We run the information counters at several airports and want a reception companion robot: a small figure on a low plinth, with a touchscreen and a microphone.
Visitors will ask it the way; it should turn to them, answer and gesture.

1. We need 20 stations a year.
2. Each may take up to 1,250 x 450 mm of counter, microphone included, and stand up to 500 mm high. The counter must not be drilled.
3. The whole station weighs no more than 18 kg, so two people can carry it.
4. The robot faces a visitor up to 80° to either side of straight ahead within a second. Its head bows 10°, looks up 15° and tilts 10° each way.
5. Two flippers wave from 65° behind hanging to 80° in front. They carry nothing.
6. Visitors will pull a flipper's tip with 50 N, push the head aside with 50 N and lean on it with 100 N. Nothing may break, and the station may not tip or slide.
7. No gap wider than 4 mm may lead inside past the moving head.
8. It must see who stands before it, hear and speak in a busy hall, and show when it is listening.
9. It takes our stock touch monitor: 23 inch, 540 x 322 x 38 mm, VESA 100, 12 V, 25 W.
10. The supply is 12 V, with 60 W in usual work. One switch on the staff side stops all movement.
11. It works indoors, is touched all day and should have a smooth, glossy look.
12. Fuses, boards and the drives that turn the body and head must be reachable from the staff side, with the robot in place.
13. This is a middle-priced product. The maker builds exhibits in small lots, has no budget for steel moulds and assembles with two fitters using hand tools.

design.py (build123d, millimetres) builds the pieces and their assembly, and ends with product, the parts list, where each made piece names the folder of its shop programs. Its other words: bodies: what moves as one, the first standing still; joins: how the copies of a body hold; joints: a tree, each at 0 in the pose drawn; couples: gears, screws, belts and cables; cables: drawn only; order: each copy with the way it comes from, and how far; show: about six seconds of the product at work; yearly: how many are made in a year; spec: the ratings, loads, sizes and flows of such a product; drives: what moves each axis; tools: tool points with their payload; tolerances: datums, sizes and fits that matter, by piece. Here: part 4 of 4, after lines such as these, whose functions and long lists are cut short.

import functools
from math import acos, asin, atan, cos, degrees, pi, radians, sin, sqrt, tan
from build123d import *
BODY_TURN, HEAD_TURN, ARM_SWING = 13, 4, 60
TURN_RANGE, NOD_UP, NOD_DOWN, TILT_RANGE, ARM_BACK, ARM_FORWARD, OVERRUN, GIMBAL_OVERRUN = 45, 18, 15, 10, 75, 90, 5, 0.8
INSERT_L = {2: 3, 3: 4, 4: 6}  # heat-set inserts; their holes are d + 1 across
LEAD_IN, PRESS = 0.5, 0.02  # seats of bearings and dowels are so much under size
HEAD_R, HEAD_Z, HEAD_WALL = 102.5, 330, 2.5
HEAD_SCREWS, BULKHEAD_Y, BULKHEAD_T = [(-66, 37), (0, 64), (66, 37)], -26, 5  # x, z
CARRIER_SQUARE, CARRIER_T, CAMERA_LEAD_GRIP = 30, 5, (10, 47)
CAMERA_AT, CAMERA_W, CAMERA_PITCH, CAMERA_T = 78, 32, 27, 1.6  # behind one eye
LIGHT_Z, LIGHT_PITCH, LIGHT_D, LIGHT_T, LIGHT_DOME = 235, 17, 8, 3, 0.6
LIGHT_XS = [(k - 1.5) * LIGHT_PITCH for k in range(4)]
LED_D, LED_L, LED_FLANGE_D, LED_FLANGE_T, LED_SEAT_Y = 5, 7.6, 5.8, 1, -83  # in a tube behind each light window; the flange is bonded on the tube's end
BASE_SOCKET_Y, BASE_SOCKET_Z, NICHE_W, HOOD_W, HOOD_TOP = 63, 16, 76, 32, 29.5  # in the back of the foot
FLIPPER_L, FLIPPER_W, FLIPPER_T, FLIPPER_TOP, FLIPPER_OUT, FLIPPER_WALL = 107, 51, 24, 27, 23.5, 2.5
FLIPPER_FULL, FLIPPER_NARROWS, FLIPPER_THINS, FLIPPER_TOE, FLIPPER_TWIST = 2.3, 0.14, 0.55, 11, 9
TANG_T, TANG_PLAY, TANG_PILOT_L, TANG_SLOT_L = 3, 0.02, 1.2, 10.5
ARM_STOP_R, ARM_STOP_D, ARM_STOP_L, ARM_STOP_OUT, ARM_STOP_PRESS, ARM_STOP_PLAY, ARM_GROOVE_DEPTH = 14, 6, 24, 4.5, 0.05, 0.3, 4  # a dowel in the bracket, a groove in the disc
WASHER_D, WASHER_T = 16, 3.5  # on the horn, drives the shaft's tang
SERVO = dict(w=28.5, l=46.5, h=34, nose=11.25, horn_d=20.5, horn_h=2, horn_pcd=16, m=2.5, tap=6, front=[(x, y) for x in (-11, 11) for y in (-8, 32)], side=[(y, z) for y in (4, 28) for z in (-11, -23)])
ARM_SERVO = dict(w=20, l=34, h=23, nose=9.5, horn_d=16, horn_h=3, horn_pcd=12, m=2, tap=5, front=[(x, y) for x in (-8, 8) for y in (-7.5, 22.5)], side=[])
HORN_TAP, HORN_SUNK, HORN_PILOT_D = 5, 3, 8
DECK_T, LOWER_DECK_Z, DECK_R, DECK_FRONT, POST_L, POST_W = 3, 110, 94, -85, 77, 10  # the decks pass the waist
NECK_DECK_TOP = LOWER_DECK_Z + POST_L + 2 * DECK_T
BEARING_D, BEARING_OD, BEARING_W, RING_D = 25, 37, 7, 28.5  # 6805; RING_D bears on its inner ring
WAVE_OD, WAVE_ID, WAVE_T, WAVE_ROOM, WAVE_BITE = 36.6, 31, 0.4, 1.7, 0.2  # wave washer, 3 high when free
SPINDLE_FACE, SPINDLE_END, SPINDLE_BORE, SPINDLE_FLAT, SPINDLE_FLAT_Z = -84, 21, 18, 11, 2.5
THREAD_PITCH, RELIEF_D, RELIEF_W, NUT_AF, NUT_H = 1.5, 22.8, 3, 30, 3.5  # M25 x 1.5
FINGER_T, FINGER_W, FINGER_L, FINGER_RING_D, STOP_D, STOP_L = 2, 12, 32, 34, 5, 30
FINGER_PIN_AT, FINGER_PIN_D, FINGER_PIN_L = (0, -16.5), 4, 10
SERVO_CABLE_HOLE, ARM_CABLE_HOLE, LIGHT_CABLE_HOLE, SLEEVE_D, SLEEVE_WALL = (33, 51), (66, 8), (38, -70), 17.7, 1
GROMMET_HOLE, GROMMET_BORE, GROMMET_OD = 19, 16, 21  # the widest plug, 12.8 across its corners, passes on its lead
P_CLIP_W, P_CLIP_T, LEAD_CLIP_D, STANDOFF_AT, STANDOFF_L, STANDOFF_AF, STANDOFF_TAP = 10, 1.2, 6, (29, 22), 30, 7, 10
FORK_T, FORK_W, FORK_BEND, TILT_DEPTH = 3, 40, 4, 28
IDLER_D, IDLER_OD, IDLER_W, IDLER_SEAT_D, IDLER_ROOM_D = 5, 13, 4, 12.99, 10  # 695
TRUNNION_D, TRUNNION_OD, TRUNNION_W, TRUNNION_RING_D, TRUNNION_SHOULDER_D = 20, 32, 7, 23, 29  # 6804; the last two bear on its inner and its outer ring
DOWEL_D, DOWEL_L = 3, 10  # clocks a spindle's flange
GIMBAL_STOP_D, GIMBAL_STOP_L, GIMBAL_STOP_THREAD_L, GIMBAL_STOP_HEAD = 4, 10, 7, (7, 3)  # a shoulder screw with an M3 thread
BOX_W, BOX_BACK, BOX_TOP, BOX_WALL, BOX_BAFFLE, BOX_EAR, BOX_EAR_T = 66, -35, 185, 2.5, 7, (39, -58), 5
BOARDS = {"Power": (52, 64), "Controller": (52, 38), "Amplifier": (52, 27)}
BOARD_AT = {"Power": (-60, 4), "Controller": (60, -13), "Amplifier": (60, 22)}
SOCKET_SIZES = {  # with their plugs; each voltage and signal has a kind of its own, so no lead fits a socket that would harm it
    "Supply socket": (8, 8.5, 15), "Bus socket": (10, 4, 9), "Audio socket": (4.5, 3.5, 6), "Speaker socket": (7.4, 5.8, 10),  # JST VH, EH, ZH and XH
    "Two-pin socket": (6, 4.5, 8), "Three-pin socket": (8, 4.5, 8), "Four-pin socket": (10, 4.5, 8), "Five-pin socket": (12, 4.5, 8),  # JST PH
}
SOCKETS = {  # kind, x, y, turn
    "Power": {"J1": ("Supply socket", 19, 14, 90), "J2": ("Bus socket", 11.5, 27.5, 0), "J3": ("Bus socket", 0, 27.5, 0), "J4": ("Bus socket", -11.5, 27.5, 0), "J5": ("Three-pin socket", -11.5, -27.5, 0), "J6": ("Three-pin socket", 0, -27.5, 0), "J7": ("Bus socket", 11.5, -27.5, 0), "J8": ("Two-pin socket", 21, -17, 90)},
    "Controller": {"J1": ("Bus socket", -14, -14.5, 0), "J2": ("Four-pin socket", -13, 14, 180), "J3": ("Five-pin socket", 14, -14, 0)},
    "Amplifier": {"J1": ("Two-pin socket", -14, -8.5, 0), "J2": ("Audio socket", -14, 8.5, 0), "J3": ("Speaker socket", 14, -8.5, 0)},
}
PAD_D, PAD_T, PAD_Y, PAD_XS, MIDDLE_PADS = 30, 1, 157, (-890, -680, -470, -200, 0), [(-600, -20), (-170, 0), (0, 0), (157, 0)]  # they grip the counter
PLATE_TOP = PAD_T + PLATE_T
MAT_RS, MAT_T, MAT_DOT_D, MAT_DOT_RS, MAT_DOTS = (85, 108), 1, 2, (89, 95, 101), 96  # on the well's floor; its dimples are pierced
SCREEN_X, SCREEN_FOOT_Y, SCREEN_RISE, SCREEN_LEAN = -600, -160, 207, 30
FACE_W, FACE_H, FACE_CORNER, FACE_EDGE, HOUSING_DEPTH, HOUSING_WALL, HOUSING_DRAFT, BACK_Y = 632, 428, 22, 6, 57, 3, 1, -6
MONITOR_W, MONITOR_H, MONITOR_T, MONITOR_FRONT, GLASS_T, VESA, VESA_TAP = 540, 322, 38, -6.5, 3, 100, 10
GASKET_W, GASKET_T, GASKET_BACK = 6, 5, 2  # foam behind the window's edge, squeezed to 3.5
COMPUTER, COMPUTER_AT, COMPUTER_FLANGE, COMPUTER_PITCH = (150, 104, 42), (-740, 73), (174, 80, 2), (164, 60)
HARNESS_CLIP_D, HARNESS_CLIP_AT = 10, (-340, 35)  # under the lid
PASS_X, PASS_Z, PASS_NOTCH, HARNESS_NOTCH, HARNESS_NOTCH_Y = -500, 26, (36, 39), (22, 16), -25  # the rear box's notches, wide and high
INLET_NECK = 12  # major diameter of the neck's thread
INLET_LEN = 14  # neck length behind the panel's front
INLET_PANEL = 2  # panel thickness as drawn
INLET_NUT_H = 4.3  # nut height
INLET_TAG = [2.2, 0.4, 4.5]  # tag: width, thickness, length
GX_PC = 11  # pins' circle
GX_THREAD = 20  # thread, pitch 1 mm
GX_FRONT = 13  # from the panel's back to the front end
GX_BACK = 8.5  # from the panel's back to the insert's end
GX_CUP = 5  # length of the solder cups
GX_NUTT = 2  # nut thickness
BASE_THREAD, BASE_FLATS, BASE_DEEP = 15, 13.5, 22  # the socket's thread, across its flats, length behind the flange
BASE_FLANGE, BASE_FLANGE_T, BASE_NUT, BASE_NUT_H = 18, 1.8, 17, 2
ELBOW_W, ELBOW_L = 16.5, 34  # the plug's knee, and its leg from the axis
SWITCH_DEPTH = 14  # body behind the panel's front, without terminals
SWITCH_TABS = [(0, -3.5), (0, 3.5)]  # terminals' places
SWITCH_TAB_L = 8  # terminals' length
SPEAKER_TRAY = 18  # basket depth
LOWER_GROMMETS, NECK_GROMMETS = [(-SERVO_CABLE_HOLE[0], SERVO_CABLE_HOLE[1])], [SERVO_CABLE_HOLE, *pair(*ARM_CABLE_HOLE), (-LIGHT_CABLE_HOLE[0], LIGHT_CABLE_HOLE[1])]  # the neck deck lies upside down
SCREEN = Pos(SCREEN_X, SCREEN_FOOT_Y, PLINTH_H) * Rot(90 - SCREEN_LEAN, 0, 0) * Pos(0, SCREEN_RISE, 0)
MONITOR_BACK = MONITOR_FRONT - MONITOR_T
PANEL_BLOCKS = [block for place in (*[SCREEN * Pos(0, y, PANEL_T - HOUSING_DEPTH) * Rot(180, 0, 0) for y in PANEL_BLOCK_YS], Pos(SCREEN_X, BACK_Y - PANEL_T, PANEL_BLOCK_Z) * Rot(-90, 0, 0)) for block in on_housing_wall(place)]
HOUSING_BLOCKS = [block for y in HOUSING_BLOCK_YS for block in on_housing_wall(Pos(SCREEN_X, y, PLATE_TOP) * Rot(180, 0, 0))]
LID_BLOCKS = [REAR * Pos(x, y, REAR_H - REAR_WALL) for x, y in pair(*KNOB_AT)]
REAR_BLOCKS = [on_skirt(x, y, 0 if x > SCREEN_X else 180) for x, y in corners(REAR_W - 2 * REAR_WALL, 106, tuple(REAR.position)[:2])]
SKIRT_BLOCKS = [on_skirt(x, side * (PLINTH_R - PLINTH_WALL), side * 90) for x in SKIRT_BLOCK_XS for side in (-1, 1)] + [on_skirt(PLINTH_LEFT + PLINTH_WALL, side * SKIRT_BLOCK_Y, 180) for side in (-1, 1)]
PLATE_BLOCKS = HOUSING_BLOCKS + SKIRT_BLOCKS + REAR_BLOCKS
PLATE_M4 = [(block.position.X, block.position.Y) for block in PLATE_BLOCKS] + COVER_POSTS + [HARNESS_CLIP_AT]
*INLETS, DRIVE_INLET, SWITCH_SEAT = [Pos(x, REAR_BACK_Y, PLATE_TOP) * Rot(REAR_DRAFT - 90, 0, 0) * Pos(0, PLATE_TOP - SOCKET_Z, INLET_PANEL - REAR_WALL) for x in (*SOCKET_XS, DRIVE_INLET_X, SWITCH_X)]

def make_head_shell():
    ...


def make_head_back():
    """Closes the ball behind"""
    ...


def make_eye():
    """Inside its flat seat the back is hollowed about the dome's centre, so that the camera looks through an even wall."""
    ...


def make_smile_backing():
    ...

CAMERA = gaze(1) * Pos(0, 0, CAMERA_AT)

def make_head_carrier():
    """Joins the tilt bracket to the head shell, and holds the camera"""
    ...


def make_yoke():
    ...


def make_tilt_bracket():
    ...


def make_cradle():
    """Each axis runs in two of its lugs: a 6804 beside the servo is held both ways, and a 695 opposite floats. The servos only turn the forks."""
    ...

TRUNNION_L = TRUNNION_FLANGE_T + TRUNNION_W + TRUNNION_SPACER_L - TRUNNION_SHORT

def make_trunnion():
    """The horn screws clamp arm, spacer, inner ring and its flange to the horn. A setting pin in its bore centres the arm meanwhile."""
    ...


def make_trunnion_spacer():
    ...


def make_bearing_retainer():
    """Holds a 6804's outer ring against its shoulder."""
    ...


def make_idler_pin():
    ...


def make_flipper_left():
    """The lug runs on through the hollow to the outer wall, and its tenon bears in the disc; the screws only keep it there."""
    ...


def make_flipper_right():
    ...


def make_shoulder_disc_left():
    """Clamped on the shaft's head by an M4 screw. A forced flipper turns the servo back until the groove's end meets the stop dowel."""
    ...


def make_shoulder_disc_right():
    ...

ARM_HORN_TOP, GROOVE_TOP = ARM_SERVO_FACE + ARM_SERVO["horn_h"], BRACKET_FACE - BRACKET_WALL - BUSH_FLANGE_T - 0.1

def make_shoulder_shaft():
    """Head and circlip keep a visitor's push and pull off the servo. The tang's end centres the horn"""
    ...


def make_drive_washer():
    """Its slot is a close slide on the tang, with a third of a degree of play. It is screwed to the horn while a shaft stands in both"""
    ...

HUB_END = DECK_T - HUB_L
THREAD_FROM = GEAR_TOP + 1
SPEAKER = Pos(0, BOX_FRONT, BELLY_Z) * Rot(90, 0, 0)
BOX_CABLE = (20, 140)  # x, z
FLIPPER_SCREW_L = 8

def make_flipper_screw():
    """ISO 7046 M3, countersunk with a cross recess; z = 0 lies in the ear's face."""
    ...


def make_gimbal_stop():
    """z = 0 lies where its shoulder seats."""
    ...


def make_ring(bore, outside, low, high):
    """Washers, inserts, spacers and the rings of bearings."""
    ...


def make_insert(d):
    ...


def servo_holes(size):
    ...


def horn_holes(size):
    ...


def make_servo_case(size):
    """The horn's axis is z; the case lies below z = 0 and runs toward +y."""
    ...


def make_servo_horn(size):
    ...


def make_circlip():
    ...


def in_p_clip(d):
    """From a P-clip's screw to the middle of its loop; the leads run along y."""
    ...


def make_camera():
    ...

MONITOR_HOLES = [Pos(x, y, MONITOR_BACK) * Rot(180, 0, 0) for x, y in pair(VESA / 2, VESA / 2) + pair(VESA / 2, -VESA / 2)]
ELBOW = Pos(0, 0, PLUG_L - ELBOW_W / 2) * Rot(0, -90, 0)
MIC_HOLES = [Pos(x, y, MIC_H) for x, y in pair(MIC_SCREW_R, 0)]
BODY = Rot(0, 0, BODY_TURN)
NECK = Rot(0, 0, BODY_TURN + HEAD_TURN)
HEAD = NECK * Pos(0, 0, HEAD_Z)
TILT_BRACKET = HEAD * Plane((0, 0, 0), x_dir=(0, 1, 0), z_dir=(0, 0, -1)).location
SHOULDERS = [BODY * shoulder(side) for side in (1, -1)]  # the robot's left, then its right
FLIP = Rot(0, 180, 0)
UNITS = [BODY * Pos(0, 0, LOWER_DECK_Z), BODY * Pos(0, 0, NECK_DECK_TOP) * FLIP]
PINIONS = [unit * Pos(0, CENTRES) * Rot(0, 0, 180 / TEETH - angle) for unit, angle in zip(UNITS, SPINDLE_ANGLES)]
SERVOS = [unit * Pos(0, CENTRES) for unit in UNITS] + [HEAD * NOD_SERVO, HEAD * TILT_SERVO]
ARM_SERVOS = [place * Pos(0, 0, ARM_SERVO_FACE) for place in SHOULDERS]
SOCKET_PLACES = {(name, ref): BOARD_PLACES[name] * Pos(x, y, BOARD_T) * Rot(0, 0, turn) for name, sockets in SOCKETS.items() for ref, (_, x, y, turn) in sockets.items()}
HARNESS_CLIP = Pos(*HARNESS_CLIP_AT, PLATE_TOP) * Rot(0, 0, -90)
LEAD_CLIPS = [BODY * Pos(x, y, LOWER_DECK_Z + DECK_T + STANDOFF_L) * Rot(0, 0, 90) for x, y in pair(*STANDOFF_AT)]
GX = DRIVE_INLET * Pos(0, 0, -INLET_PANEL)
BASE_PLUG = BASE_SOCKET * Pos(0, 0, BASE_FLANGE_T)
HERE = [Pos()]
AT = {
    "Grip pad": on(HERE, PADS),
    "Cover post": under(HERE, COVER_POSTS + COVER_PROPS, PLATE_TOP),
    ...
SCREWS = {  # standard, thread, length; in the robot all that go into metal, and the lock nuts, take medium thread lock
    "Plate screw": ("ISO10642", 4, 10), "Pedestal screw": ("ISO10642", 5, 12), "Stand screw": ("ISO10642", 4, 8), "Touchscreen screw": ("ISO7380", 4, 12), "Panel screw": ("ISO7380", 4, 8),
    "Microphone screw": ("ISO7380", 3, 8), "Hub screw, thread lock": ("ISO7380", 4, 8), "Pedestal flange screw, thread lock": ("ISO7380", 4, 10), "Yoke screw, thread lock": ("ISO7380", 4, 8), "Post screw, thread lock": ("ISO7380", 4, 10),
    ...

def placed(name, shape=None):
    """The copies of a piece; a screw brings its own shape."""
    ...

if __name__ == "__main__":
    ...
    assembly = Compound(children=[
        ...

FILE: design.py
        *placed("Arm servo", make_servo_case(ARM_SERVO)),  # Arm servo case
        *placed("Arm servo", make_servo_horn(ARM_SERVO)),  # Arm servo horn
        *placed("Arm servo screw"),  # Arm servo screw
        *placed("Shoulder bracket", make_shoulder_shaft()),  # Shoulder shaft
        *placed("Circlip", make_circlip()),  # Circlip
        *placed("Shaft screw"),  # Shaft screw
        *placed("Drive washer", make_drive_washer()),  # Drive washer
        SHOULDERS[0] * make_shoulder_disc_left(),  # Left shoulder disc-1
        SHOULDERS[1] * make_shoulder_disc_right(),  # Right shoulder disc-1
        *placed("Disc screw"),  # Disc screw
        SHOULDERS[0] * make_flipper_left(),  # Left flipper-1
        SHOULDERS[1] * make_flipper_right(),  # Right flipper-1
        *placed("Flipper insert", make_insert(3)),  # Flipper insert
        *placed("Flipper screw", make_flipper_screw()),  # Flipper screw
        HEAD * make_yoke(),  # Yoke-1
        *placed("Yoke screw, thread lock"),  # Yoke screw, thread lock
        HEAD * make_cradle(),  # Cradle-1
        *placed("Gimbal stop", make_gimbal_stop()),  # Gimbal stop
        *placed("Cradle screw"),  # Cradle screw
        *placed("Idler bearing", make_ring(IDLER_D, 7.6, 0, IDLER_W)),  # Idler bearing inner ring
        *placed("Idler bearing", make_ring(8.1, IDLER_OD, 0, IDLER_W)),  # Idler bearing outer ring
        *placed("Idler pin", make_idler_pin()),  # Idler pin
        *placed("Pin screw"),  # Pin screw
        *placed("Trunnion bearing", make_ring(TRUNNION_D, 23.8, 0, TRUNNION_W)),  # Trunnion bearing inner ring
        *placed("Trunnion bearing", make_ring(24.3, TRUNNION_OD, 0, TRUNNION_W)),  # Trunnion bearing outer ring
        *placed("Bearing retainer", make_bearing_retainer()),  # Bearing retainer
        *placed("Retainer screw"),  # Retainer screw
        *placed("Trunnion", make_trunnion()),  # Trunnion
        *placed("Trunnion spacer", make_trunnion_spacer()),  # Trunnion spacer
        *placed("Horn screw"),  # Horn screw
        TILT_BRACKET * make_tilt_bracket(),  # Tilt bracket-1
        HEAD * make_head_carrier(),  # Head carrier-1
        *placed("Carrier screw"),  # Carrier screw
        HEAD * CAMERA * make_camera(),  # Camera-1
        *placed("M2 insert", make_insert(2)),  # M2 insert
        *placed("Camera screw"),  # Camera screw
        HEAD * make_head_shell(),  # Head shell-1
        HEAD * make_head_back(),  # Head back-1
        *placed("Eye", make_eye()),  # Eye
        HEAD * make_smile_backing(),  # Smile backing-1
        *placed("Head insert", make_insert(3)),  # Head insert
        *placed("Head screw"),  # Head screw
    ])


# ---------------------------------------------------------------- the product

def copies(name, first=1, last=None):
    return [f"{name}-{k}" for k in range(first, (last or len(AT[name])) + 1)]


def share(names, index):
    """The copies that belong to the first (0) or second (1) of two like units."""
    counts = {name: len(AT.get(name, AT["Main bearing"] if name.startswith("Main") else UNITS)) // 2 for name in names}
    return [copy for name, count in counts.items() for copy in copies(name, index * count + 1, (index + 1) * count)]


def xyz(vector):
    return [round(v, 3) for v in vector]


def way(place, sign=1):
    """The direction of a place's z."""
    return xyz(place.z_axis.direction * sign)


def made(material, finish):
    return {"material": material, "finish": finish}


def tapped(places, d, depth, male=False):
    pitch = {2: 0.4, 2.5: 0.45, 3: 0.5, 4: 0.7, 12: 1, 15: 1, 20: 1, 25: THREAD_PITCH}[d]
    return [{"male": male, "d": d, "pitch": pitch, "from": xyz(place.position), "to": xyz((place * Pos(0, 0, -depth)).position)} for place in places]


def put(names, direction, travel=30):
    return {"put": [names] if isinstance(names, str) else names, "from": list(direction), "travel": travel}


def fit(name, first=1, last=None, sign=1, travel=20):
    """Steps that bring copies in along their own z."""
    steps = {}
    for copy, place in zip(copies(name, first, last), AT[name][first - 1:]):
        steps.setdefault(tuple(way(place, sign)), []).append(copy)
    return [put(names, direction, travel) for direction, names in steps.items()]


def fit_share(name, index, sign=1):
    count = len(AT[name]) // 2
    return fit(name, index * count + 1, (index + 1) * count, sign)


def group(name, *steps):
    return {"group": name, "steps": [{"put": [steps[0]]}, *steps[1:]]}


SOCKET_COPIES = {key: f"{kind}-{AT[kind].index(place) + 1}" for key, place in SOCKET_PLACES.items() for kind in [SOCKETS[key[0]][key[1]][0]]}
ABOVE, BELOW, BEHIND = [0, 0, 1], [0, 0, -1], [0, 1, 0]
BODY_BACK, BODY_FRONT, HEAD_BACK = xyz(BODY.y_axis.direction), xyz(-BODY.y_axis.direction), xyz(HEAD.y_axis.direction)
OUT_OF_SCREEN, FLIPPERS, DISCS = way(SCREEN), ["Left flipper-1", "Right flipper-1"], ["Left shoulder disc-1", "Right shoulder disc-1"]
BLOCKS = copies("Fixing block") + copies("Bevelled block")
BONDED_TO = ["Rear box-1"] * len(LID_BLOCKS) + ["Screen housing-1"] * len(PANEL_BLOCKS + HOUSING_BLOCKS) + ["Plinth cover-1"] * len(SKIRT_BLOCKS) + ["Rear box-1"] * len(REAR_BLOCKS)


def fit_blocks(places, travel=20):
    """Steps that set the insert of each block at these places, and bring the block in from its own back."""
    numbers = [AT["Block insert"].index(place) + 1 for place in places]
    return [step for n, place in zip(numbers, places) for step in (group(f"block {n}", BLOCKS[n - 1], *fit("Block insert", n, n)), put(f"@block {n}", way(place, -1), travel))]


def screw_down(blocks):
    first = PLATE_BLOCKS.index(blocks[0])
    return [*fit_blocks(blocks, 80), *fit("Plate screw", first + 1, first + len(blocks))]


def board_group(name):
    return group(f"{name} board", f"{name} board-1", put([copy for key, copy in SOCKET_COPIES.items() if key[0] == name], way(SOCKET_PLACES[name, "J1"])))


def turning_unit(name, k, deck_copy):
    """Hub, bearings, deck, servo, spindle and gears; k is 0 for the body and 1 for the neck."""
    gear_side, hub_side, n = way(UNITS[k]), way(UNITS[k], -1), k + 1
    bearing = lambda number: [f"Main bearing inner ring-{number}", f"Main bearing outer ring-{number}"]
    return group(
        name, f"Hub-{n}", put(bearing(2 * k + 1), hub_side), put(f"Bearing spacer-{n}", gear_side, 40), put(f"Wave washer-{n}", gear_side), put(bearing(2 * k + 2), gear_side), *fit_share("Stop dowel", k),
        put(deck_copy, gear_side), *fit("Grommet", *((1, 1), (2, 5))[k]), *fit_share("Hub screw, thread lock", k), put([f"Servo case-{n}", f"Servo horn-{n}"], hub_side), *fit_share("Servo screw", k),
        put(f"Spindle-{n}", hub_side, 70), put(f"Cable sleeve-{n}", gear_side, 120), *fit("Dowel", n, n), put(f"Spindle gear-{n}", gear_side), *fit_share("Finger pin", k), put(f"Stop finger-{n}", gear_side), put(f"Lock nut-{n}", gear_side),
        put(f"Servo gear-{n}", gear_side), *fit_share("Gear screw", k))


def shoulder_drive(k):
    out, inward, n = way(SHOULDERS[k]), way(SHOULDERS[k], -1), k + 1
    return [
        group(f"shoulder servo {n}", f"Arm servo case-{n}", put(f"Arm servo horn-{n}", out), put(f"Drive washer-{n}", out), *fit_share("Shaft screw", k)),
        group(f"shoulder drive {n}", f"Shoulder bracket-{n}", *fit_share("Shoulder stop", k), *fit_share("Shoulder bush", k), put(f"Shoulder shaft-{n}", out, 40), put(f"Circlip-{n}", inward), put(f"@shoulder servo {n}", inward), *fit_share("Arm servo screw", k)),
    ]


def flipper_steps(k):
    out, n = way(SHOULDERS[k]), k + 1
    return [
        put(DISCS[k], out), *fit_share("Disc screw", k),
        group(f"flipper {n}", FLIPPERS[k], *fit_share("Flipper insert", k)), put(f"@flipper {n}", out), *fit_share("Flipper screw", k),
    ]


WHITE, GREY, BLACK, ANODISED = "#f1efea gloss paint", "#a19d9a gloss paint", "#0b0b0c plastic", "anodised aluminium"
BAR, SHEET = "aluminium 6061-T6", "aluminium 5052-H32"
MADE = {  # the eyes are smoked, and the light windows frosted and green only when lit
    "Head shell": made("PA12", WHITE), "Head back": made("PA12", WHITE), "Eye": made("acrylic", BLACK), "Smile backing": made("PA12", BLACK), "Head carrier": made("PA12", "dark grey plastic"),
    "Body": made("PA12", WHITE), "Body back": made("PA12", WHITE), "Belly disc": made("PA12", GREY), "Speaker cloth": made("fabric", "black fabric"), "Light window": made("acrylic", "#19f5a0 plastic"),
    "Collar liner": made("PA12", BLACK), "Foot": made("PA12", WHITE), "Left flipper": made("PA12", GREY), "Right flipper": made("PA12", GREY), "Left shoulder disc": made(BAR, WHITE),
    "Shoulder bracket": made("PA12", "dark grey plastic"), "Shoulder shaft": made("stainless steel 303", "stainless steel"), "Drive washer": made("brass C360", "brass"),
    "Yoke": made(SHEET, ANODISED), "Tilt bracket": made(SHEET, ANODISED), "Cradle": made(BAR, ANODISED), "Idler pin": made("stainless steel 303", "stainless steel"),
    "Pedestal": made(BAR, ANODISED), "Spindle": made(BAR, ANODISED) | {"threads": tapped([Pos(0, 0, SPINDLE_END)], BEARING_D, SPINDLE_END - THREAD_FROM, male=True)}, "Hub": made(BAR, ANODISED), "Bearing spacer": made(BAR, "aluminium"), "Spindle gear": made(BAR, ANODISED),
    "Servo gear": made("brass C360", "brass"), "Stop finger": made("stainless steel 304", "stainless steel"), "Lower deck": made(SHEET, ANODISED), "Neck deck": made(SHEET, ANODISED),
    "Frame post": made(BAR, ANODISED), "Cable sleeve": made("ABS", BLACK), "Speaker box": made("PA12", BLACK),
    **{f"{name} board": made("FR4", "green plastic") for name in BOARDS},
    "Base plate": made(SHEET, "#d9d5cc paint"), "Plinth cover": made("ABS", WHITE), "Cover post": made("ABS", BLACK), "Fixing block": made("ABS", "white plastic"),
    "Screen housing": made("ABS", WHITE), "Back panel": made(SHEET, WHITE), "Screen stand": made(SHEET, "aluminium"), "Rear box": made("ABS", WHITE), "Rear lid": made(SHEET, WHITE), "Microphone plate": made("PET", "clear"),
    "Screen prop": made(SHEET, "aluminium"), "Right shoulder disc": made(BAR, WHITE), "Bevelled block": made("ABS", "white plastic"),
    "Trunnion": made(BAR, "aluminium"), "Trunnion spacer": made(BAR, "aluminium"), "Bearing retainer": made("stainless steel 304", "stainless steel"),
    "Speaker grille": made("PA12", BLACK), "Speaker gasket": made("foam", "black rubber"), "Well mat": made("rubber", "#d9d5cc plastic"),
}

BUS_SERVO = "bus servo 12 V 1.3 A, 1.5 N m stall, 61 rpm, DC motor with 258:1 spur gearbox and 12-bit magnetic encoder, aluminium horn, JST EH sockets, 28.5 x 46.5 x 34"
SMALL_SERVO = "bus servo 5 V 1.5 A, 0.5 N m stall, 100 rpm, DC motor with 288:1 spur gearbox and 12-bit magnetic encoder, JST PH sockets, 20 x 34 x 26"
TOUCHSCREEN = "open-frame touch monitor 23 inch, 12 V 25 W, VESA 100"
MICROPHONE = "USB gooseneck desk microphone 5 V with weighted base"
SWITCH = "round rocker switch, hole 20, on-off, 20 A 12 V DC"
LOUDSPEAKER = "full-range loudspeaker 52 x 52 x 32, 8 ohm, 5 W"
INLET = "DC barrel socket, panel 5.5 x 2.5, M12, 24 V 5 A"
GX_INLET = "GX aviation connector, 20 mm panel socket, 2 pins, 250 V, 10 A"
BASE_CONNECTOR = "keyed push-pull circular connector size 2B, 16 pins of 6 A, panel socket M15 and shielded elbow plug"


def unit(name, material, finish, grams, **more):
    return {"bought": name, "material": material, "finish": finish, "grams": grams, **more}


def hardened_dowel(d, length, grams):
    return unit(f"hardened dowel pin {d} m6 x {length}, steel, ISO 8734", "hardened steel, 60 HRC", "ground steel", grams)


BOUGHT = {
    **{name: {"bought": f"{kind} M{d}x{length}", "finish": "stainless steel"} for name, (kind, d, length) in SCREWS.items()},
    **{f"{name} insert": {"bought": f"INSERT M3x{INSERT_L[3]}"} for name in ("Head", "Body", "Belly", "Speaker", "Flipper")},
    **{f"{name} insert": {"bought": f"INSERT M4x{INSERT_L[4]}"} for name in ("Block", "Post", "Foot")}, "M2 insert": {"bought": f"INSERT M2x{INSERT_L[2]}"},
    **{f"Main bearing {ring} ring": {"bought": "BEARING 6805"} for ring in ("inner", "outer")},
    **{f"Idler bearing {ring} ring": {"bought": "BEARING 695"} for ring in ("inner", "outer")},
    **{f"Trunnion bearing {ring} ring": {"bought": "BEARING 6804"} for ring in ("inner", "outer")},
    **{name: {"bought": f"ISO2338 {DOWEL_D}x{DOWEL_L}"} for name in ("Dowel", "Pedestal dowel")}, "Clip nut": {"bought": "ISO4032 M4"},
    "Stop dowel": hardened_dowel(STOP_D, STOP_L, 4.62), "Finger pin": hardened_dowel(FINGER_PIN_D, FINGER_PIN_L, 0.99), "Shoulder stop": hardened_dowel(ARM_STOP_D, ARM_STOP_L, 5.3),
    "Gimbal stop": unit(f"shoulder screw {GIMBAL_STOP_D} x {GIMBAL_STOP_L}, M3, 12.9", "alloy steel 12.9", "blackened steel", 2.1, threads=tapped([Pos(0, 0, -1.5)], 3, GIMBAL_STOP_THREAD_L - 1.5, male=True)),
    "Flipper screw": unit(f"countersunk screw with cross recess M3 x {FLIPPER_SCREW_L}, ISO 7046, A2", "stainless steel 304", "stainless steel", 0.5, threads=tapped([Pos(0, 0, -2)], 3, FLIPPER_SCREW_L - 2, male=True)),
    "Wave washer": unit(f"wave spring washer for bearing 6805, {WAVE_OD} x {WAVE_ID} x {WAVE_T}, 65 N", "spring steel", "blackened spring steel", 0.93, flexible=True),
    "Grip pad": unit(f"self-adhesive non-slip rubber pad {PAD_D} x {PAD_T}", "rubber", "dark grey rubber", 0.85),
    "Window gasket": unit(f"self-adhesive soft PU foam tape {GASKET_W} x {GASKET_T}", "foam", "black rubber", 4),
    "Circlip": unit("shaft circlip DIN 471 8 x 0.8, groove 7.6 x 0.9", "spring steel", "blackened spring steel", 0.235, flexible=True),
    "Standoff": unit("hexagon standoff M4 x 30, female-female, 7 across flats, brass", "brass", "brass", 9.18, threads=tapped([FLIP, Pos(0, 0, STANDOFF_L)], 4, STANDOFF_TAP)),
    "Lead clip": unit(f"nylon P-clip {LEAD_CLIP_D} mm, 10 wide, M4, black", "pa6", "black plastic", 0.65, flexible=True),
    "Harness clip": unit(f"nylon P-clip {HARNESS_CLIP_D} mm, 10 wide, M4, black", "pa6", "black plastic", 0.85, flexible=True),
    "Lock nut": unit("hex lock nut M25x1.5, 30 across flats, 3.5 high", "brass", "nickel", 9.5, threads=tapped([FLIP], BEARING_D, NUT_H)),
    "Servo case": unit(BUS_SERVO, "PA6-GF30", "black plastic", 53, threads=tapped(servo_holes(SERVO), 2.5, SERVO["tap"])),
    "Servo horn": unit(BUS_SERVO, "aluminium", ANODISED, 4, threads=tapped(horn_holes(SERVO), 2, HORN_TAP)),
    "Arm servo case": unit(SMALL_SERVO, "PA6-GF30", "black plastic", 16.5, threads=tapped(servo_holes(ARM_SERVO), 2, ARM_SERVO["tap"])),
    "Arm servo horn": unit(SMALL_SERVO, "PA6-GF30", "dark grey plastic", 1.5, threads=tapped(horn_holes(ARM_SERVO), 2, HORN_TAP)),
    "Shoulder bush": unit("flanged plain bush 8 x 10 x 7.5, flange 15, plastic", "filled pa6 with solid lubricant", "dark grey plastic", 0.45),
    "Grommet": unit(f"nylon snap-in cable grommet, hole {GROMMET_HOLE}, bore {GROMMET_BORE}, panel 3", "PA6", "black plastic", 0.7, flexible=True),
    "Board spacer": unit("aluminium round spacer M3 x 5, plain, outside 6", "aluminium", "aluminium", 0.3),
    "Supply socket": unit("JST VH header with keyed plug, 2 pins, 10 A", "PA6", "white plastic", 1.2),
    "Bus socket": unit("JST EH header with keyed plug, 3 pins, 3 A", "PA6", "white plastic", 0.5),
    "Two-pin socket": unit("JST PH header with keyed plug, 2 pins, 2 A", "PA6", "white plastic", 0.3),
    "Three-pin socket": unit("JST PH header with keyed plug, 3 pins, 2 A", "PA6", "white plastic", 0.35),
    "Four-pin socket": unit("JST PH header with keyed plug, 4 pins, 2 A", "PA6", "white plastic", 0.4),
    "Five-pin socket": unit("JST PH header with keyed plug, 5 pins, 2 A", "PA6", "white plastic", 0.5),
    "Audio socket": unit("JST ZH header with keyed plug, 2 pins, 1 A", "PA6", "white plastic", 0.15),
    "Speaker socket": unit("JST XH header with keyed plug, 2 pins, 3 A", "PA6", "white plastic", 0.45),
    "Speaker frame": unit(LOUDSPEAKER, "zinc steel", "zinc steel", 67), "Speaker magnet": unit(LOUDSPEAKER, "hard ferrite", "black ferrite", 37),
    "Speaker cone": unit(LOUDSPEAKER, "paper", "black paper", 1.4, flexible=True), "Speaker terminals": unit(LOUDSPEAKER, "tinned brass on fibre board", "tin", 0.4),
    "Camera": unit("USB camera module 32 x 32, 5 V 1 W, wide-angle lens", "FR4", "black plastic", 9),
    "Light LED": unit("LED 5 mm, green, diffused, 20 mA", "epoxy", "green plastic", 0.3),
    "Touchscreen": unit(TOUCHSCREEN, "steel", "black paint", 2500, threads=tapped(MONITOR_HOLES, 4, VESA_TAP)),
    "Touchscreen glass": unit(TOUCHSCREEN, "glass", "#16263c gloss paint", 900),
    "Computer": unit("fanless mini computer 12 V 15 W, HDMI, 4 USB, audio, WLAN, with mounting flanges", "aluminium", "black paint", 550),
    "Supply inlet": unit(INLET, "pa6, glass-filled", "black plastic", 2.01, threads=tapped(HERE, INLET_NECK, INLET_LEN, male=True)),
    "Inlet contacts": unit(INLET, "brass, nickel-plated", "nickel", 0.55),
    "Inlet nut": unit(INLET, "brass, nickel-plated", "nickel", 2.07, threads=tapped([Pos(0, 0, -INLET_PANEL)], INLET_NECK, INLET_NUT_H)),
    "Drive inlet": unit(GX_INLET, "zinc alloy, nickel plated", "nickel", 14.9, threads=tapped([Pos(0, 0, GX_FRONT)], GX_THREAD, GX_FRONT, male=True)),
    "Drive inlet insert": unit(GX_INLET, "phenolic", "black plastic", 2.4), "Drive inlet pins": unit(GX_INLET, "brass, silver plated", "nickel", 1.54),
    "Drive inlet nut": unit(GX_INLET, "brass, nickel plated", "nickel", 2.4, threads=tapped([Pos(0, 0, INLET_PANEL) * FLIP], GX_THREAD, GX_NUTT)),
    "Base socket": unit(BASE_CONNECTOR, "brass, chrome-plated, with PEEK insert", "chrome", 16, threads=tapped(HERE, BASE_THREAD, BASE_DEEP / 2, male=True)),
    "Base socket nut": unit(BASE_CONNECTOR, "brass, nickel-plated", "nickel", 1.3, threads=tapped([FLIP], BASE_THREAD, BASE_NUT_H)),
    "Base plug": unit(BASE_CONNECTOR, "brass, chrome-plated, with PEEK insert", "chrome", 46),
    "Drive switch": unit(SWITCH, "pa6", "black plastic", 4.1), "Switch rocker": unit(SWITCH, "pc", "black plastic", 1.6),
    "Lid knob": unit("knurled nylon thumb screw M4 x 8, head 16", "PA6", "white plastic", 1.5, threads=tapped(HERE, 4, 8, male=True)),
    "Microphone base": unit(MICROPHONE, "ABS", "black plastic", 260, threads=tapped(MIC_HOLES, 3, 8)),

    "Microphone neck": unit(MICROPHONE, "steel", "black paint", 55),
}

TURNS_WITH_SPINDLE = ["Spindle", "Cable sleeve", "Spindle gear", "Finger pin", "Stop finger", "Lock nut", "Bearing spacer", "Main bearing inner ring"]
TURNS_WITH_FLIPPER = ["Arm servo horn", "Shoulder shaft", "Circlip", "Shaft screw", "Drive washer", "Disc screw", "Flipper insert", "Flipper screw"]
TURNS_WITH_FORK = ["Horn screw", "Trunnion", "Trunnion spacer", "Trunnion bearing inner ring", "Idler pin", "Pin screw", "Idler bearing inner ring"]
BODY_SETS = ["Hub", "Wave washer", "Stop dowel", "Hub screw, thread lock", "Servo screw", "Frame post", "Post screw, thread lock", "Standoff", "Lead clip", "Standoff screw", "Board spacer", "Board screw", "Light LED", "Speaker insert", "Speaker screw", "Box screw", "Body insert", "Collar liner", "Front screw", "Back screw", "Belly insert", "Belly screw", "Speaker cloth", "Light window", "Shoulder bracket", "Bracket screw", "Shoulder bush", "Shoulder stop", "Arm servo screw", *SOCKET_SIZES]
SPEAKER_PARTS = ["Speaker frame", "Speaker magnet", "Speaker cone", "Speaker terminals"]
BODY_SINGLES = ["Lower deck", "Neck deck", "Speaker box", "Speaker gasket", "Speaker grille", *SPEAKER_PARTS, "Body", "Body back", "Belly disc", *[f"{name} board" for name in BOARDS]]
FLIPPER_TIPS = [place * Rot(0, 0, -side * ARM_SWING) * Pos(0, 0, FLIPPER_OUT) * Rot(FLIPPER_TOE, 0, 0) * Pos(0, FLIPPER_TOP - FLIPPER_L + 1) for place, side in zip(SHOULDERS, (1, -1))]


def hinge(name, parent, child, place, axis, travel=None):
    return {"name": name, "type": "hinge", "on": parent, "moves": child, "at": xyz(place.position), "axis": axis} | ({"range": travel} if travel else {})


def drive(joint, servo, number, rated, peak, speed):
    return {"joint": joint, "by": [f"{servo} case-{number}", f"{servo} horn-{number}"], "rated": rated, "peak": peak, "speed": speed, "brake": False}


def joined(names, to, how):
    return [[name, to if isinstance(to, str) else to[k], how] for k, name in enumerate(names)]


# Rails, all from current-limited plug-in adapters at the three inlets behind
#   Drives, 12 V 10 A, on a screw-locked inlet that no other adapter fits: inlet, drive switch, 1 mm2 wires, two pins each way
#   of the base connector, power board J1, 10 A fuse, reverse-polarity FET. With all six servos stalled and the voice on, it gives 6.8 A.
#     J2 body servo and J3 neck servo, 1.3 A each at stall, on 2 A fuses; J4 nod servo and from there the tilt servo, 2.6 A, on a 3 A fuse.
#   5 V 5 A, from the step-down converter on the power board:
#     J5 right and J6 left arm servo, 1.5 A each at stall, on 2 A fuses; J8 to amplifier J1, 0.4 A, on a 1 A fuse.
#     The arm servos' leads are yellow, with PH plugs at both ends; the 12 V leads are black, with EH plugs. Neither fits the other's sockets.
#   Touchscreen and computer, 12 V 3 A each, on like barrel inlets.
#   The computer's USB ports feed controller (5 V, 0.1 A), camera, microphone and touch panel.
# The base connector's 16 pins: 4 drive supply, 4 controller USB, 4 camera USB, 2 audio, 2 spare; the shields go to its shell.
# Each servo holds its own bridge and encoder; its three-core lead carries supply, ground and the
# data bus, which controller J1 drives through power board J7. Controller J3 feeds the four LEDs, through resistors on its board.
# The computer's audio goes to amplifier J2, and J3 drives the speaker. The drive switch cuts all
# servos. A watchdog that takes the torque off when commands stop is for the controller's firmware,
# which is not written here
# Three P-clips take the pull and the twist off the plugs; the leads are taped together to fill them.

def via(body, frame, *rows):
    """Points of a cable on one body: x, y, z in the frame, and the way that the cable runs there."""
    return [[body, xyz((frame * Pos(*row[:3])).position), xyz(((frame * Pos(*row[3])).position - frame.position).normalized())] for row in rows]


def cable(d, colour, *legs):
    return {"d": d, "finish": f"{colour} rubber", "through": [point for leg in legs for point in leg]}


def plug(name, ref, sign, x=0):
    """Where a cable leaves (1) or enters (-1) a plug on a board."""
    return via("body", SOCKET_PLACES[name, ref], (x, 0, SOCKET_SIZES[SOCKETS[name][ref][0]][2], (0, 0, sign)))


def servo_socket(size, side, top, sign=1):
    """Where a lead enters (1) or leaves (-1) a servo's socket, from its side or its back."""
    x, y, z = side * (size["w"] / 2 - 2), size["l"] / 3, 3 - size["h"]
    return (x, y, z + 3, (0, 0, sign)) if top else (x - 2 * side, y, z, (-side * sign, 0, 0))


def tag(inlet, y):
    return via("base", INLETS[inlet], (0, y, -INLET_LEN - INLET_TAG[2], (0, 0, -1)))


def drive_pin(side):
    return via("base", GX, (side * GX_PC / 2, 0, -GX_BACK - GX_CUP, (0, 0, -1)))


def switch_tab(side, sign):
    return via("base", SWITCH_SEAT, (*SWITCH_TABS[side], -SWITCH_DEPTH - SWITCH_TAB_L, (0, 0, sign)))


def clipped(body, place, d, offset, sign):
    """Through a P-clip, so far off the middle of its loop."""
    return via(body, place * in_p_clip(d), *[(offset[0], sign * y, offset[1], (0, sign, 0)) for y in (-P_CLIP_W / 2, P_CLIP_W / 2)])


HARNESS_WAY = [(-275, 52, -90), (-222, 66, -35), (-212, 110, 0), (-185, 138, -90), (-158, 110, 180), (-158, 60, 180), (-128, 29, -90), (-88, 42, -42), (-66, 67, -45)]  # x, y, and the turn from running along y
HARNESS_Z = PLATE_TOP + MAT_T + 6


def to_the_base_plug(offset):
    """From the rear box's clip, under the plinth cover and along the well's gutter into the plug; the lead keeps its place in the bundle.

    The loop under the cover has 130 of slack, so that the robot is plugged in and unplugged above the well.
    """
    frames = [Pos(x, y, HARNESS_Z) * Rot(0, 0, turn) for x, y, turn in HARNESS_WAY] + [Pos((BASE_PLUG * ELBOW * Pos(0, 0, ELBOW_L)).position) * Rot(0, 0, -90)]
    return clipped("base", HARNESS_CLIP, HARNESS_CLIP_D, offset, 1) + [point for frame in frames for point in via("base", frame, (offset[0], 0, offset[1], BEHIND))]


def up_the_spindle(x, y):
    """From the base socket through the pedestal's gate to the top of the body's spindle, at x, y in its bore."""
    return via("base", Pos(), (x, BASE_SOCKET_Y - BASE_DEEP, BASE_SOCKET_Z + y, AHEAD), (x, y + 16, 12 + 0.8 * y, AHEAD), (x, y, LOWER_DECK_Z + SPINDLE_FACE, ABOVE), (x, y, LOWER_DECK_Z + SPINDLE_END, ABOVE))


def by_the_spindle(side, offset, outward=1):
    """Through the clip at the robot's right (-1) or left (1)."""
    return clipped("body", LEAD_CLIPS[side > 0], LEAD_CLIP_D, offset, -side * outward)


def up_the_neck(x):
    return via("neck", NECK, (x, 0, NECK_DECK_TOP - SPINDLE_END, ABOVE), (x, 0, NECK_DECK_TOP - SPINDLE_FACE + FORK_T, ABOVE))


def port(y, z, sign=1):
    """Where a cable leaves (1) or enters (-1) the computer's right face."""
    return via("base", Pos(), (COMPUTER_AT[0] + COMPUTER[0] / 2, y, z, (sign, 0, 0)))


def to_the_screen(x, z):
    """Through the back panel and up into the touchscreen."""
    x += PASS_X
    return via("base", Pos(), (x, BACK_Y, PASS_Z + z, AHEAD), (x, -56, PASS_Z + z, AHEAD), (x, -94, 66, ABOVE)) + via("base", SCREEN, (x - SCREEN_X, 50 - MONITOR_H / 2, MONITOR_BACK + 10, (0, 1, 0)))


def inside(*rows):
    return via("body", BODY, *rows)


def arm_lead(side):
    x, y = ARM_CABLE_HOLE
    return inside((side * x, y, NECK_DECK_TOP - 8, ABOVE), (side * x, y, NECK_DECK_TOP + 3, ABOVE), (side * (x - 7), y - 10, NECK_DECK_TOP + 15, (-side * 0.7, -0.8, -0.1))) + via("body", ARM_SERVOS[side < 0], servo_socket(ARM_SERVO, side, False))


def speaker_wire(side):
    x, z = BOX_CABLE[0] + side * 0.8, BOX_CABLE[1]
    return inside((55 + side, 4, 146, (-1, -0.6, 0)), (x, BOX_BACK + 6, z, AHEAD), (x, BOX_BACK - 4, z, AHEAD), (13 + side * 2, -54, 129, (-0.8, -1, -0.6))) + via("body", BODY * SPEAKER, (side * 3, -22, -SPEAKER_TRAY - 1.5, ABOVE))


def light_lead():
    """From the controller board up through the neck deck to the first light."""
    x, y = LIGHT_CABLE_HOLE
    between = inside((52, -42, 160, (-0.5, -0.5, 0.7)), (x, y, 184, ABOVE), (x, y, 197, ABOVE), (31, -64, 221, (-0.3, 0, 0.95)))
    return plug("Controller", "J3", 1) + between + inside((LIGHT_XS[-1] + 1.4, LED_SEAT_Y + LED_FLANGE_T, LIGHT_Z, AHEAD))


def light_link(x):
    """From the back of the light at x to the next one."""
    y = LED_SEAT_Y + LED_FLANGE_T
    return inside((x - 1.4, y, LIGHT_Z, BEHIND), (x - LIGHT_PITCH / 2, y + 7, LIGHT_Z, LEFT), (x - LIGHT_PITCH + 1.4, y, LIGHT_Z, AHEAD))


RIGHT, LEFT, AHEAD = [1, 0, 0], [-1, 0, 0], [0, -1, 0]
CABLES = [
    cable(4.5, "black", via("base", Pos(), (-127, -105, 46, (1, 0.1, 0.1)), (-104, -108, 64, (0.65, -0.25, 0.75)), (-86, -119, 95, (0.45, -0.35, 0.85)), (-53, -138, 140, (1, -0.35, 0)), (-19, -137, 102, (0.35, 0.3, -0.9)), (-8, -116, 58, (0.05, 0.45, -0.9)), (-9, -99, 30, (-0.2, 0.4, -0.9)), (-36, -86, 13, (-1, 0.4, 0)), (-130, -20, 10, (-1, 0.6, 0)), (-275, 44, 11, LEFT)), clipped("base", HARNESS_CLIP, HARNESS_CLIP_D, (2.7, 0), -1), port(58, 14, -1)),  # microphone
    cable(2, "red", drive_pin(1), via("base", Pos(), (-538, 108, 56, RIGHT)), switch_tab(0, 1)),
    cable(2, "red", switch_tab(1, -1), via("base", Pos(), (-480, 90, 44, (1, -0.5, -0.3))), to_the_base_plug((-0.8, 0))),
    cable(2, "black", drive_pin(-1), via("base", Pos(), (-530, 98, 60, (1, -0.3, 0))), to_the_base_plug((-3.3, 2))),
    cable(2, "red", up_the_spindle(-5, -1.2), by_the_spindle(-1, (-1.4, -1.2)), plug("Power", "J1", -1, -2)),
    cable(2, "black", up_the_spindle(-5, 1.2), by_the_spindle(-1, (1.4, -1.2)), plug("Power", "J1", -1, 2)),
    cable(3.5, "black", tag(1, -2), via("base", Pos(), (-630, 104, 42, (-0.7, -0.6, -0.5))), port(98, 30, -1)),  # computer's supply
    cable(3.5, "black", tag(0, -2), via("base", Pos(), (-555, 66, 46, (1, -0.9, -0.3))), to_the_screen(-5, 4)),  # touchscreen's supply
    cable(5, "black", port(34, 28), via("base", Pos(), (-540, 34, 23, RIGHT)), to_the_screen(0, -4)),  # HDMI
    cable(3.5, "grey", port(50, 32), via("base", Pos(), (-540, 46, 31, RIGHT)), to_the_screen(5, 4)),  # touch, USB
    cable(3.5, "grey", port(74, 14), to_the_base_plug((-0.2, -3.1))),  # controller, USB
    cable(3, "blue", port(90, 14), to_the_base_plug((-3.3, -1))),  # audio
    cable(3.5, "black", port(74, 28), to_the_base_plug((-0.2, 3.1))),  # camera, USB
    cable(10, "black", to_the_base_plug((0, 0))[2:]),  # the braided sleeve round these five leads
    cable(3.5, "grey", up_the_spindle(3, 4), by_the_spindle(1, (-1.25, 0)), plug("Controller", "J2", -1)),  # controller, USB
    cable(3, "blue", up_the_spindle(-1.5, 5), by_the_spindle(1, (1.5, 0)), plug("Amplifier", "J2", -1)),  # audio
    cable(
        3.5, "black", up_the_spindle(2, -4), inside((8, -8, 152, ABOVE)), up_the_neck(4), via("cradle", HEAD, (-6, -6, -20, (-0.1, -0.1, 1)), (-6, -6, 0, (0.1, 0.1, 1))),
        via("head", HEAD, (0, 0, 31, ABOVE), *[(-CAMERA_LEAD_GRIP[0], y, CAMERA_LEAD_GRIP[1], AHEAD) for y in (BULKHEAD_Y + BULKHEAD_T, BULKHEAD_Y)], (-10, -58, 38, (0, -1, -0.4)), (2, -75, 30, (0.9, -0.4, -0.2))), via("head", HEAD * CAMERA, (-CAMERA_W / 2, 0, CAMERA_T / 2, RIGHT))),  # camera, USB
    cable(3, "black", plug("Power", "J2", 1), inside((-41, 41, 143, (0.63, 0.77, 0)), (*LOWER_GROMMETS[0], 128, BELOW), (*LOWER_GROMMETS[0], 106, BELOW), (-28, 58, 89, (0.3, 0.2, -0.9))), via("body", SERVOS[0], servo_socket(SERVO, -1, False))),
    cable(3, "black", plug("Power", "J3", 1), inside((*LOWER_GROMMETS[0], 182, ABOVE), (*LOWER_GROMMETS[0], 197, ABOVE), (-28, 58, 214, (0.3, 0.2, 0.9))), via("body", SERVOS[1], servo_socket(SERVO, 1, False))),
    cable(3, "black", plug("Power", "J4", 1), inside((-58, 19, 150, (0.8, -0.6, 0))), by_the_spindle(-1, (0, 1.4), -1), up_the_neck(-4), via("cradle", HEAD, (-13, -16, -18, (-0.1, -0.1, 1)), (-10, -16, 3, (0.5, 0, 0.85))), via("cradle", SERVOS[2], servo_socket(SERVO, 1, True))),
    cable(3, "black", via("cradle", SERVOS[2], servo_socket(SERVO, -1, True, -1)), via("cradle", HEAD, (-2, -2, -8, (-1, 1, 0))), via("cradle", SERVOS[3], servo_socket(SERVO, 1, True))),
    cable(3, "yellow", plug("Power", "J5", 1), arm_lead(-1)),
    cable(3, "yellow", plug("Power", "J6", 1), inside((-34, -24, 160, RIGHT), (30, -18, 162, (1, 0.4, 0))), arm_lead(1)),
    cable(3, "grey", plug("Controller", "J1", 1), inside((26, -28, 146, LEFT), (-28, -26, 146, LEFT)), plug("Power", "J7", -1)),  # data bus
    cable(3, "red", plug("Power", "J8", 1), inside((-22, -17, 141, RIGHT), (26, -8, 142, (1, 0.7, 0))), plug("Amplifier", "J1", -1)),  # amplifier's supply
    cable(1.3, "red", plug("Amplifier", "J3", 1, 1), speaker_wire(1)),
    cable(1.3, "black", plug("Amplifier", "J3", 1, -1), speaker_wire(-1)),
    cable(3, "grey", light_lead()),  # the lights' four feeds and their return
    *[cable(2, "grey", light_link(x)) for x in LIGHT_XS[:0:-1]],  # they run on from light to light
]

product = {
    "name": "Reception guide robot with touchscreen plinth",
    "yearly": 20,
    "pieces": {name: {"folder": name.lower().replace(" ", "_"), **piece} for name, piece in MADE.items()} | BOUGHT,
    "bodies": {
        "base": ["Base plate-1", *share(TURNS_WITH_SPINDLE, 0)],
        "body": [*[copy for name in BODY_SETS for copy in copies(name)], *[f"{name}-1" for name in BODY_SINGLES], *copies("Main bearing outer ring", 1, 4), *copies("Grommet", 1, 5), *copies("Servo case", 1, 2), *copies("Arm servo case", 1, 2)],
        "body pinion": ["Servo horn-1", *share(["Servo gear", "Gear screw"], 0)],
        "neck pinion": ["Servo horn-2", *share(["Servo gear", "Gear screw"], 1)],
        "neck": [*share(TURNS_WITH_SPINDLE, 1), "Dowel-2", "Yoke-1", *copies("Yoke screw, thread lock"), "Servo horn-3", *share(TURNS_WITH_FORK, 0)],
        "cradle": ["Cradle-1", *copies("Servo case", 3), *copies("Cradle screw"), *copies("Idler bearing outer ring", 1, 2), *copies("Trunnion bearing outer ring", 1, 2), *copies("Bearing retainer"), *copies("Retainer screw"), *copies("Gimbal stop")],
        "head": ["Tilt bracket-1", "Grommet-6", "Servo horn-4", *share(TURNS_WITH_FORK, 1), "Head carrier-1", "Camera-1", "Head shell-1", "Head back-1", "Smile backing-1", *[copy for name in ("Carrier screw", "M2 insert", "Camera screw", "Eye", "Head insert", "Head screw") for copy in copies(name)]],
        "left flipper": [FLIPPERS[0], DISCS[0], *share(TURNS_WITH_FLIPPER, 0)],
        "right flipper": [FLIPPERS[1], DISCS[1], *share(TURNS_WITH_FLIPPER, 1)],
    },
    "joins": [  # the inserts are knurled and melted in, not pressed cold; of a socket only the header is soldered
        *joined(copies("Cover post"), "Plinth cover-1", "glue"), *joined(BLOCKS, BONDED_TO, "glue"), *joined(copies("Grip pad"), "Base plate-1", "glue"), ["Window gasket-1", "Screen housing-1", "glue"],
        *joined(copies("Block insert"), BLOCKS, "press"), *joined(copies("Post insert"), copies("Cover post"), "press"), *joined(copies("Foot insert"), "Foot-1", "press"), *joined(copies("Pedestal dowel"), "Pedestal-1", "press"),
        ["Drive inlet insert-1", "Drive inlet-1", "crimp"], ["Drive switch-1", "Rear box-1", "snap"], ["Microphone base-1", "Plinth cover-1", "rests"],
        *joined(copies("Head insert"), "Head shell-1", "press"), *joined(copies("M2 insert"), "Head carrier-1", "press"), *joined(copies("Body insert"), "Body-1", "press"), *joined(copies("Collar liner"), ["Body-1", "Body back-1"], "glue"),
        *joined(copies("Belly insert"), "Belly disc-1", "press"), *joined(copies("Speaker insert"), "Speaker box-1", "press"), *joined(copies("Flipper insert"), sorted(FLIPPERS * 2), "press"),
        *joined([*copies("Eye"), "Smile backing-1"], "Head shell-1", "glue"), *joined(copies("Light window"), "Body-1", "glue"), *joined(copies("Light LED"), "Body-1", "glue"), *joined(copies("Cable sleeve", 1, 2), copies("Spindle"), "glue"), *joined(copies("Speaker cloth"), "Belly disc-1", "glue"),
        *joined(copies("Main bearing outer ring", 1, 4)[::2], copies("Hub"), "press"), *joined(copies("Stop dowel"), sorted(copies("Hub") * 2), "press"),
        *joined(copies("Dowel"), copies("Spindle"), "press"), *joined(copies("Finger pin"), copies("Spindle gear", 1, 2), "press"), *joined(copies("Trunnion bearing outer ring", 1, 2), "Cradle-1", "press"), *joined(copies("Idler bearing outer ring", 1, 2), "Cradle-1", "press"),
        *joined(copies("Shoulder stop"), copies("Shoulder bracket"), "press"), ["Speaker gasket-1", "Speaker box-1", "glue"], ["Well mat-1", "Base plate-1", "glue"],
        *joined(copies("Shoulder bush"), sorted(copies("Shoulder bracket") * 2), "press"), *joined(copies("Grommet"), ["Lower deck-1", *["Neck deck-1"] * 4, "Tilt bracket-1"], "snap"), *[[copy, f"{name} board-1", "solder"] for (name, _), copy in SOCKET_COPIES.items()],
    ],
    "joints": [
        hinge("body turn", "base", "body", BODY * Pos(0, 0, LOWER_DECK_Z), ABOVE, [-TURN_RANGE - BODY_TURN, TURN_RANGE - BODY_TURN]),
        hinge("head turn", "body", "neck", HEAD, ABOVE, [-TURN_RANGE - HEAD_TURN, TURN_RANGE - HEAD_TURN]),
        hinge("head nod", "neck", "cradle", HEAD, way(SERVOS[2]), [-NOD_UP, NOD_DOWN]),
        hinge("head tilt", "cradle", "head", HEAD, way(SERVOS[3]), [-TILT_RANGE, TILT_RANGE]),
        hinge("left shoulder", "body", "left flipper", SHOULDERS[0], way(SHOULDERS[0], -1), [-ARM_BACK - ARM_SWING, ARM_FORWARD - ARM_SWING]),
        hinge("right shoulder", "body", "right flipper", SHOULDERS[1], way(SHOULDERS[1]), [-ARM_BACK - ARM_SWING, ARM_FORWARD - ARM_SWING]),
        hinge("body servo", "body", "body pinion", PINIONS[0], ABOVE),
        hinge("neck servo", "body", "neck pinion", PINIONS[1], ABOVE),
    ],
    "couples": [
        {"follows": "body servo", "drive": "body turn", "ratio": 1, "between": ["Servo gear-1", "Spindle gear-1"]},
        {"follows": "neck servo", "drive": "head turn", "ratio": -1, "between": ["Servo gear-2", "Spindle gear-2"]},
    ],
    "drives": [  # rated is a quarter of the stall torque; peak is the stall torque
        drive("body turn", "Servo", 1, 0.37, 1.5, 60), drive("head turn", "Servo", 2, 0.37, 1.5, 90), drive("head nod", "Servo", 3, 0.37, 1.5, 70), drive("head tilt", "Servo", 4, 0.37, 1.5, 70),
        drive("left shoulder", "Arm servo", 1, 0.12, 0.5, 120), drive("right shoulder", "Arm servo", 2, 0.12, 0.5, 120),
    ],
    "tools": [{"on": flipper, "at": xyz(tip.position), "payload_kg": 0} for flipper, tip in zip(FLIPPERS, FLIPPER_TIPS)],  # they only gesture
    "cables": CABLES,
    "tolerances": {  # seats of the 6805 bearings: N6 for the fixed outer ring, G6 for the sliding one, a close slide on the spindle; likewise the trunnion, and the tang in its slot
        "Hub": {"general": "ISO 2768-mK", "features": [{"at": [0, 0, z], "d": d, "size": [-0.008, 0.008]} for d, z in ((BEARING_OD - PRESS, HUB_END + BEARING_W / 2), (BEARING_OD + PRESS, DECK_T - BEARING_W / 2))]},
        "Spindle": {"general": "ISO 2768-mK", "features": [{"at": [0, BEARING_D / 2, HUB_END / 2], "size": [-0.014, 0]}]},
        "Trunnion": {"general": "ISO 2768-mK", "features": [{"at": [0, TRUNNION_D / 2, TRUNNION_L / 2], "size": [-0.013, 0]}]},
        "Shoulder shaft": {"general": "ISO 2768-mK", "features": [{"at": [side * TANG_T / 2, 0, ARM_HORN_TOP], "place": 0.01} for side in (-1, 1)]},
        "Drive washer": {"general": "ISO 2768-mK", "features": [{"at": [side * (TANG_T + TANG_PLAY) / 2, 0, WASHER_T / 2], "place": 0.01} for side in (-1, 1)]},
    },
    "order": [
        # Plinth. Its harness, made up with the base plug, is laid on the plate and clipped before the cover goes on; its other ends are connected through the lid's opening.
        {"put": ["Base plate-1"]}, put(copies("Grip pad"), BELOW), put("Well mat-1", ABOVE), put("Screen stand-1", ABOVE), *fit("Stand screw"), *screw_down(HOUSING_BLOCKS + SKIRT_BLOCKS),
        put("Harness clip-1", ABOVE), *fit("Plate screw", len(PLATE_M4)), *fit("Clip nut"),
        group("plinth cover", "Plinth cover-1", *fit("Cover post", travel=40), *fit("Post insert")), put("@plinth cover", ABOVE, 260), *fit("Plate screw", len(PLATE_BLOCKS) + 1, len(PLATE_M4) - 1),
        put(["Touchscreen-1", "Touchscreen glass-1"], OUT_OF_SCREEN), *fit("Touchscreen screw", 1, 2),
        group("screen housing", "Screen housing-1", put("Window gasket-1", way(SCREEN, -1), 160)), {"put": ["@screen housing"], "path": [[0, 0, 40], xyz(SCREEN.z_axis.direction * 200)]},
        {"put": ["Screen prop-1"], "path": [[0, 60, 0], [0, 0, 30], [0, 200, 0]]}, *fit("Touchscreen screw", 3),
        group("back panel", "Back panel-1", *fit_blocks(PANEL_BLOCKS), *fit("Panel screw")), {"put": ["@back panel"], "path": [[0, 30, 0], [0, 0, 15], [0, 180, 60]]}, *screw_down(REAR_BLOCKS),
        group(
            "rear box", "Rear box-1", *fit_blocks(LID_BLOCKS, 70), *[put([f"Supply inlet-{n}", f"Inlet contacts-{n}"], way(INLETS[0])) for n in (1, 2)], *fit("Inlet nut", sign=-1),
            put(["Drive inlet-1", "Drive inlet insert-1", "Drive inlet pins-1"], way(GX, -1)), put("Drive inlet nut-1", way(GX)), put(["Drive switch-1", "Switch rocker-1"], way(SWITCH_SEAT))),
        {"put": ["@rear box"], "path": [[0, 0, 50], [0, 200, 0]]}, {"put": ["Computer-1"], "path": [[0, 0, 75], [0, 200, 0]]}, *fit("Computer screw", travel=90),
        # Robot. Its harness is soldered to the base socket, and is drawn up the spindles as the foot and the neck unit go on.
        # The lights' lead is drawn down through the neck deck as the body's front goes on, and plugged in from behind. The robot is plugged in just above the well and lowered, and the slack is pushed under the cover.
        group(
            "foot", "Foot-1", *fit("Foot insert"), put("Base socket-1", BEHIND), put("Base socket nut-1", AHEAD, 25),
            group("pedestal", "Pedestal-1", *fit("Pedestal dowel", sign=-1)), put("@pedestal", BELOW), *fit("Foot screw")),
        *[board_group(name) for name in BOARDS],
        group("speaker", "Speaker box-1", *fit("Speaker insert"), put([f"{name}-1" for name in SPEAKER_PARTS], BODY_FRONT, 40), *fit("Speaker screw"), put("Speaker gasket-1", BODY_FRONT)),
        *shoulder_drive(0), *shoulder_drive(1), turning_unit("body unit", 0, "Lower deck-1"), turning_unit("neck unit", 1, "Neck deck-1"),
        # All that is pressed goes into the bare cradle. Each servo is pushed with its horn against its trunnion while it is screwed down.
        group(
            "cradle", "Cradle-1", *[put([f"{name} inner ring-{n}", f"{name} outer ring-{n}"], way(AT[name][n - 1])) for name in ("Idler bearing", "Trunnion bearing") for n in (1, 2)],
            *fit("Bearing retainer"), *fit("Retainer screw"), *fit("Trunnion", sign=-1), *fit("Trunnion spacer"),
            *[put([f"Servo case-{n}", f"Servo horn-{n}"], ABOVE, 40) for n in (3, 4)], *fit("Cradle screw")),
        group("carrier", "Head carrier-1", *fit("M2 insert"), put("Camera-1", way(HEAD * CAMERA)), *fit("Camera screw")),
        group("face", "Head shell-1", *fit("Head insert"), *fit("Eye"), put("Smile backing-1", HEAD_BACK, 150)),
        group("belly", "Belly disc-1", *fit("Belly insert"), *fit("Speaker cloth", sign=-1)),
        group("front", "Body-1", *fit("Body insert"), *fit("Light window"), put("Speaker grille-1", BODY_FRONT), put("@belly", BODY_FRONT), *fit("Belly screw"), *fit("Light LED"), put("Collar liner-1", BODY_BACK, 110)),
        group("back", "Body back-1", put("Collar liner-2", BODY_FRONT, 110)),
        group(
            "robot", "@body unit", *fit("Standoff"), *fit("Lead clip"), *fit("Standoff screw"),
            put("@foot", BELOW, 40), *fit("Pedestal flange screw, thread lock"), *fit("Board spacer"), put([f"@{name} board" for name in BOARD_AT], ABOVE), *fit("Board screw"),
            put("@speaker", ABOVE), *fit("Box screw"), *fit("Frame post"), *fit_share("Post screw, thread lock", 0), put("@neck unit", ABOVE), *fit_share("Post screw, thread lock", 1),
            put("@shoulder drive 1", ABOVE), put("@shoulder drive 2", ABOVE), *fit("Bracket screw"), put("Yoke-1", ABOVE), *fit("Yoke screw, thread lock"),
            put("@cradle", ABOVE, 50), *fit_share("Idler pin", 0), *fit_share("Pin screw", 0), *fit_share("Horn screw", 0), *fit_share("Gimbal stop", 0),
            put("Tilt bracket-1", ABOVE, 50), *fit_share("Idler pin", 1), *fit_share("Pin screw", 1), *fit_share("Horn screw", 1), *fit_share("Gimbal stop", 1), *fit("Grommet", 6),
            put("@carrier", ABOVE), *fit("Carrier screw"), put("@face", xyz(-Vector(HEAD_BACK)), 150), *fit("Head screw", 1, 3), put("Head back-1", HEAD_BACK, 70), *fit("Head screw", 4),
            put("@front", BODY_FRONT, 130), *fit("Front screw"), *flipper_steps(0), *flipper_steps(1), put("@back", BODY_BACK, 130), *fit("Back screw", travel=70), put("Base plug-1", BEHIND, 60)),
        put("@robot", ABOVE, 70), *fit("Pedestal screw"),
        put("Rear lid-1", ABOVE), *fit("Lid knob"),
        group("microphone", "Microphone base-1", put("Microphone plate-1", ABOVE), *fit("Microphone screw"), put("Microphone neck-1", ABOVE)), put("@microphone", ABOVE),
    ],
    "show": [
        {"move": {"body turn": -45, "head turn": -25}, "seconds": 1.2},
        {"light": True, "move": {"head nod": 14, "left shoulder": -95, "right shoulder": -95}, "seconds": 1},
        {"move": {"head nod": -15, "head tilt": 9, "right shoulder": 30}, "seconds": 1.3},
        {"move": {"body turn": 25, "head turn": 30, "head tilt": -9, "left shoulder": 30, "right shoulder": -30}, "seconds": 1.5},
        {"move": {"left shoulder": -25, "head nod": 8}, "seconds": 0.6},
        {"move": {"body turn": 0, "head turn": 0, "head nod": 0, "head tilt": 0, "left shoulder": 0, "right shoulder": 0}, "seconds": 1},
    ],
    "spec": {
        "grams": 13800, "volts": 12, "watts": 60, "mates": [["Screen stand-1", "VESA 100"]],
        "loads": [  # a visitor pulls a flipper's tip, pushes the head aside or leans on it
            *[{"on": flipper, "newtons": 50, "way": way(place), "at": xyz(tip.position)} for flipper, place, tip in zip(FLIPPERS, SHOULDERS, FLIPPER_TIPS)],
            {"on": "Head shell-1", "newtons": 50, "way": way(SERVOS[2], -1), "at": xyz((HEAD * Pos(HEAD_R, 0, 0)).position)},
            {"on": "Head shell-1", "newtons": 100, "way": BELOW, "at": [0, 0, HEAD_Z + HEAD_R]},
        ],
    },
}
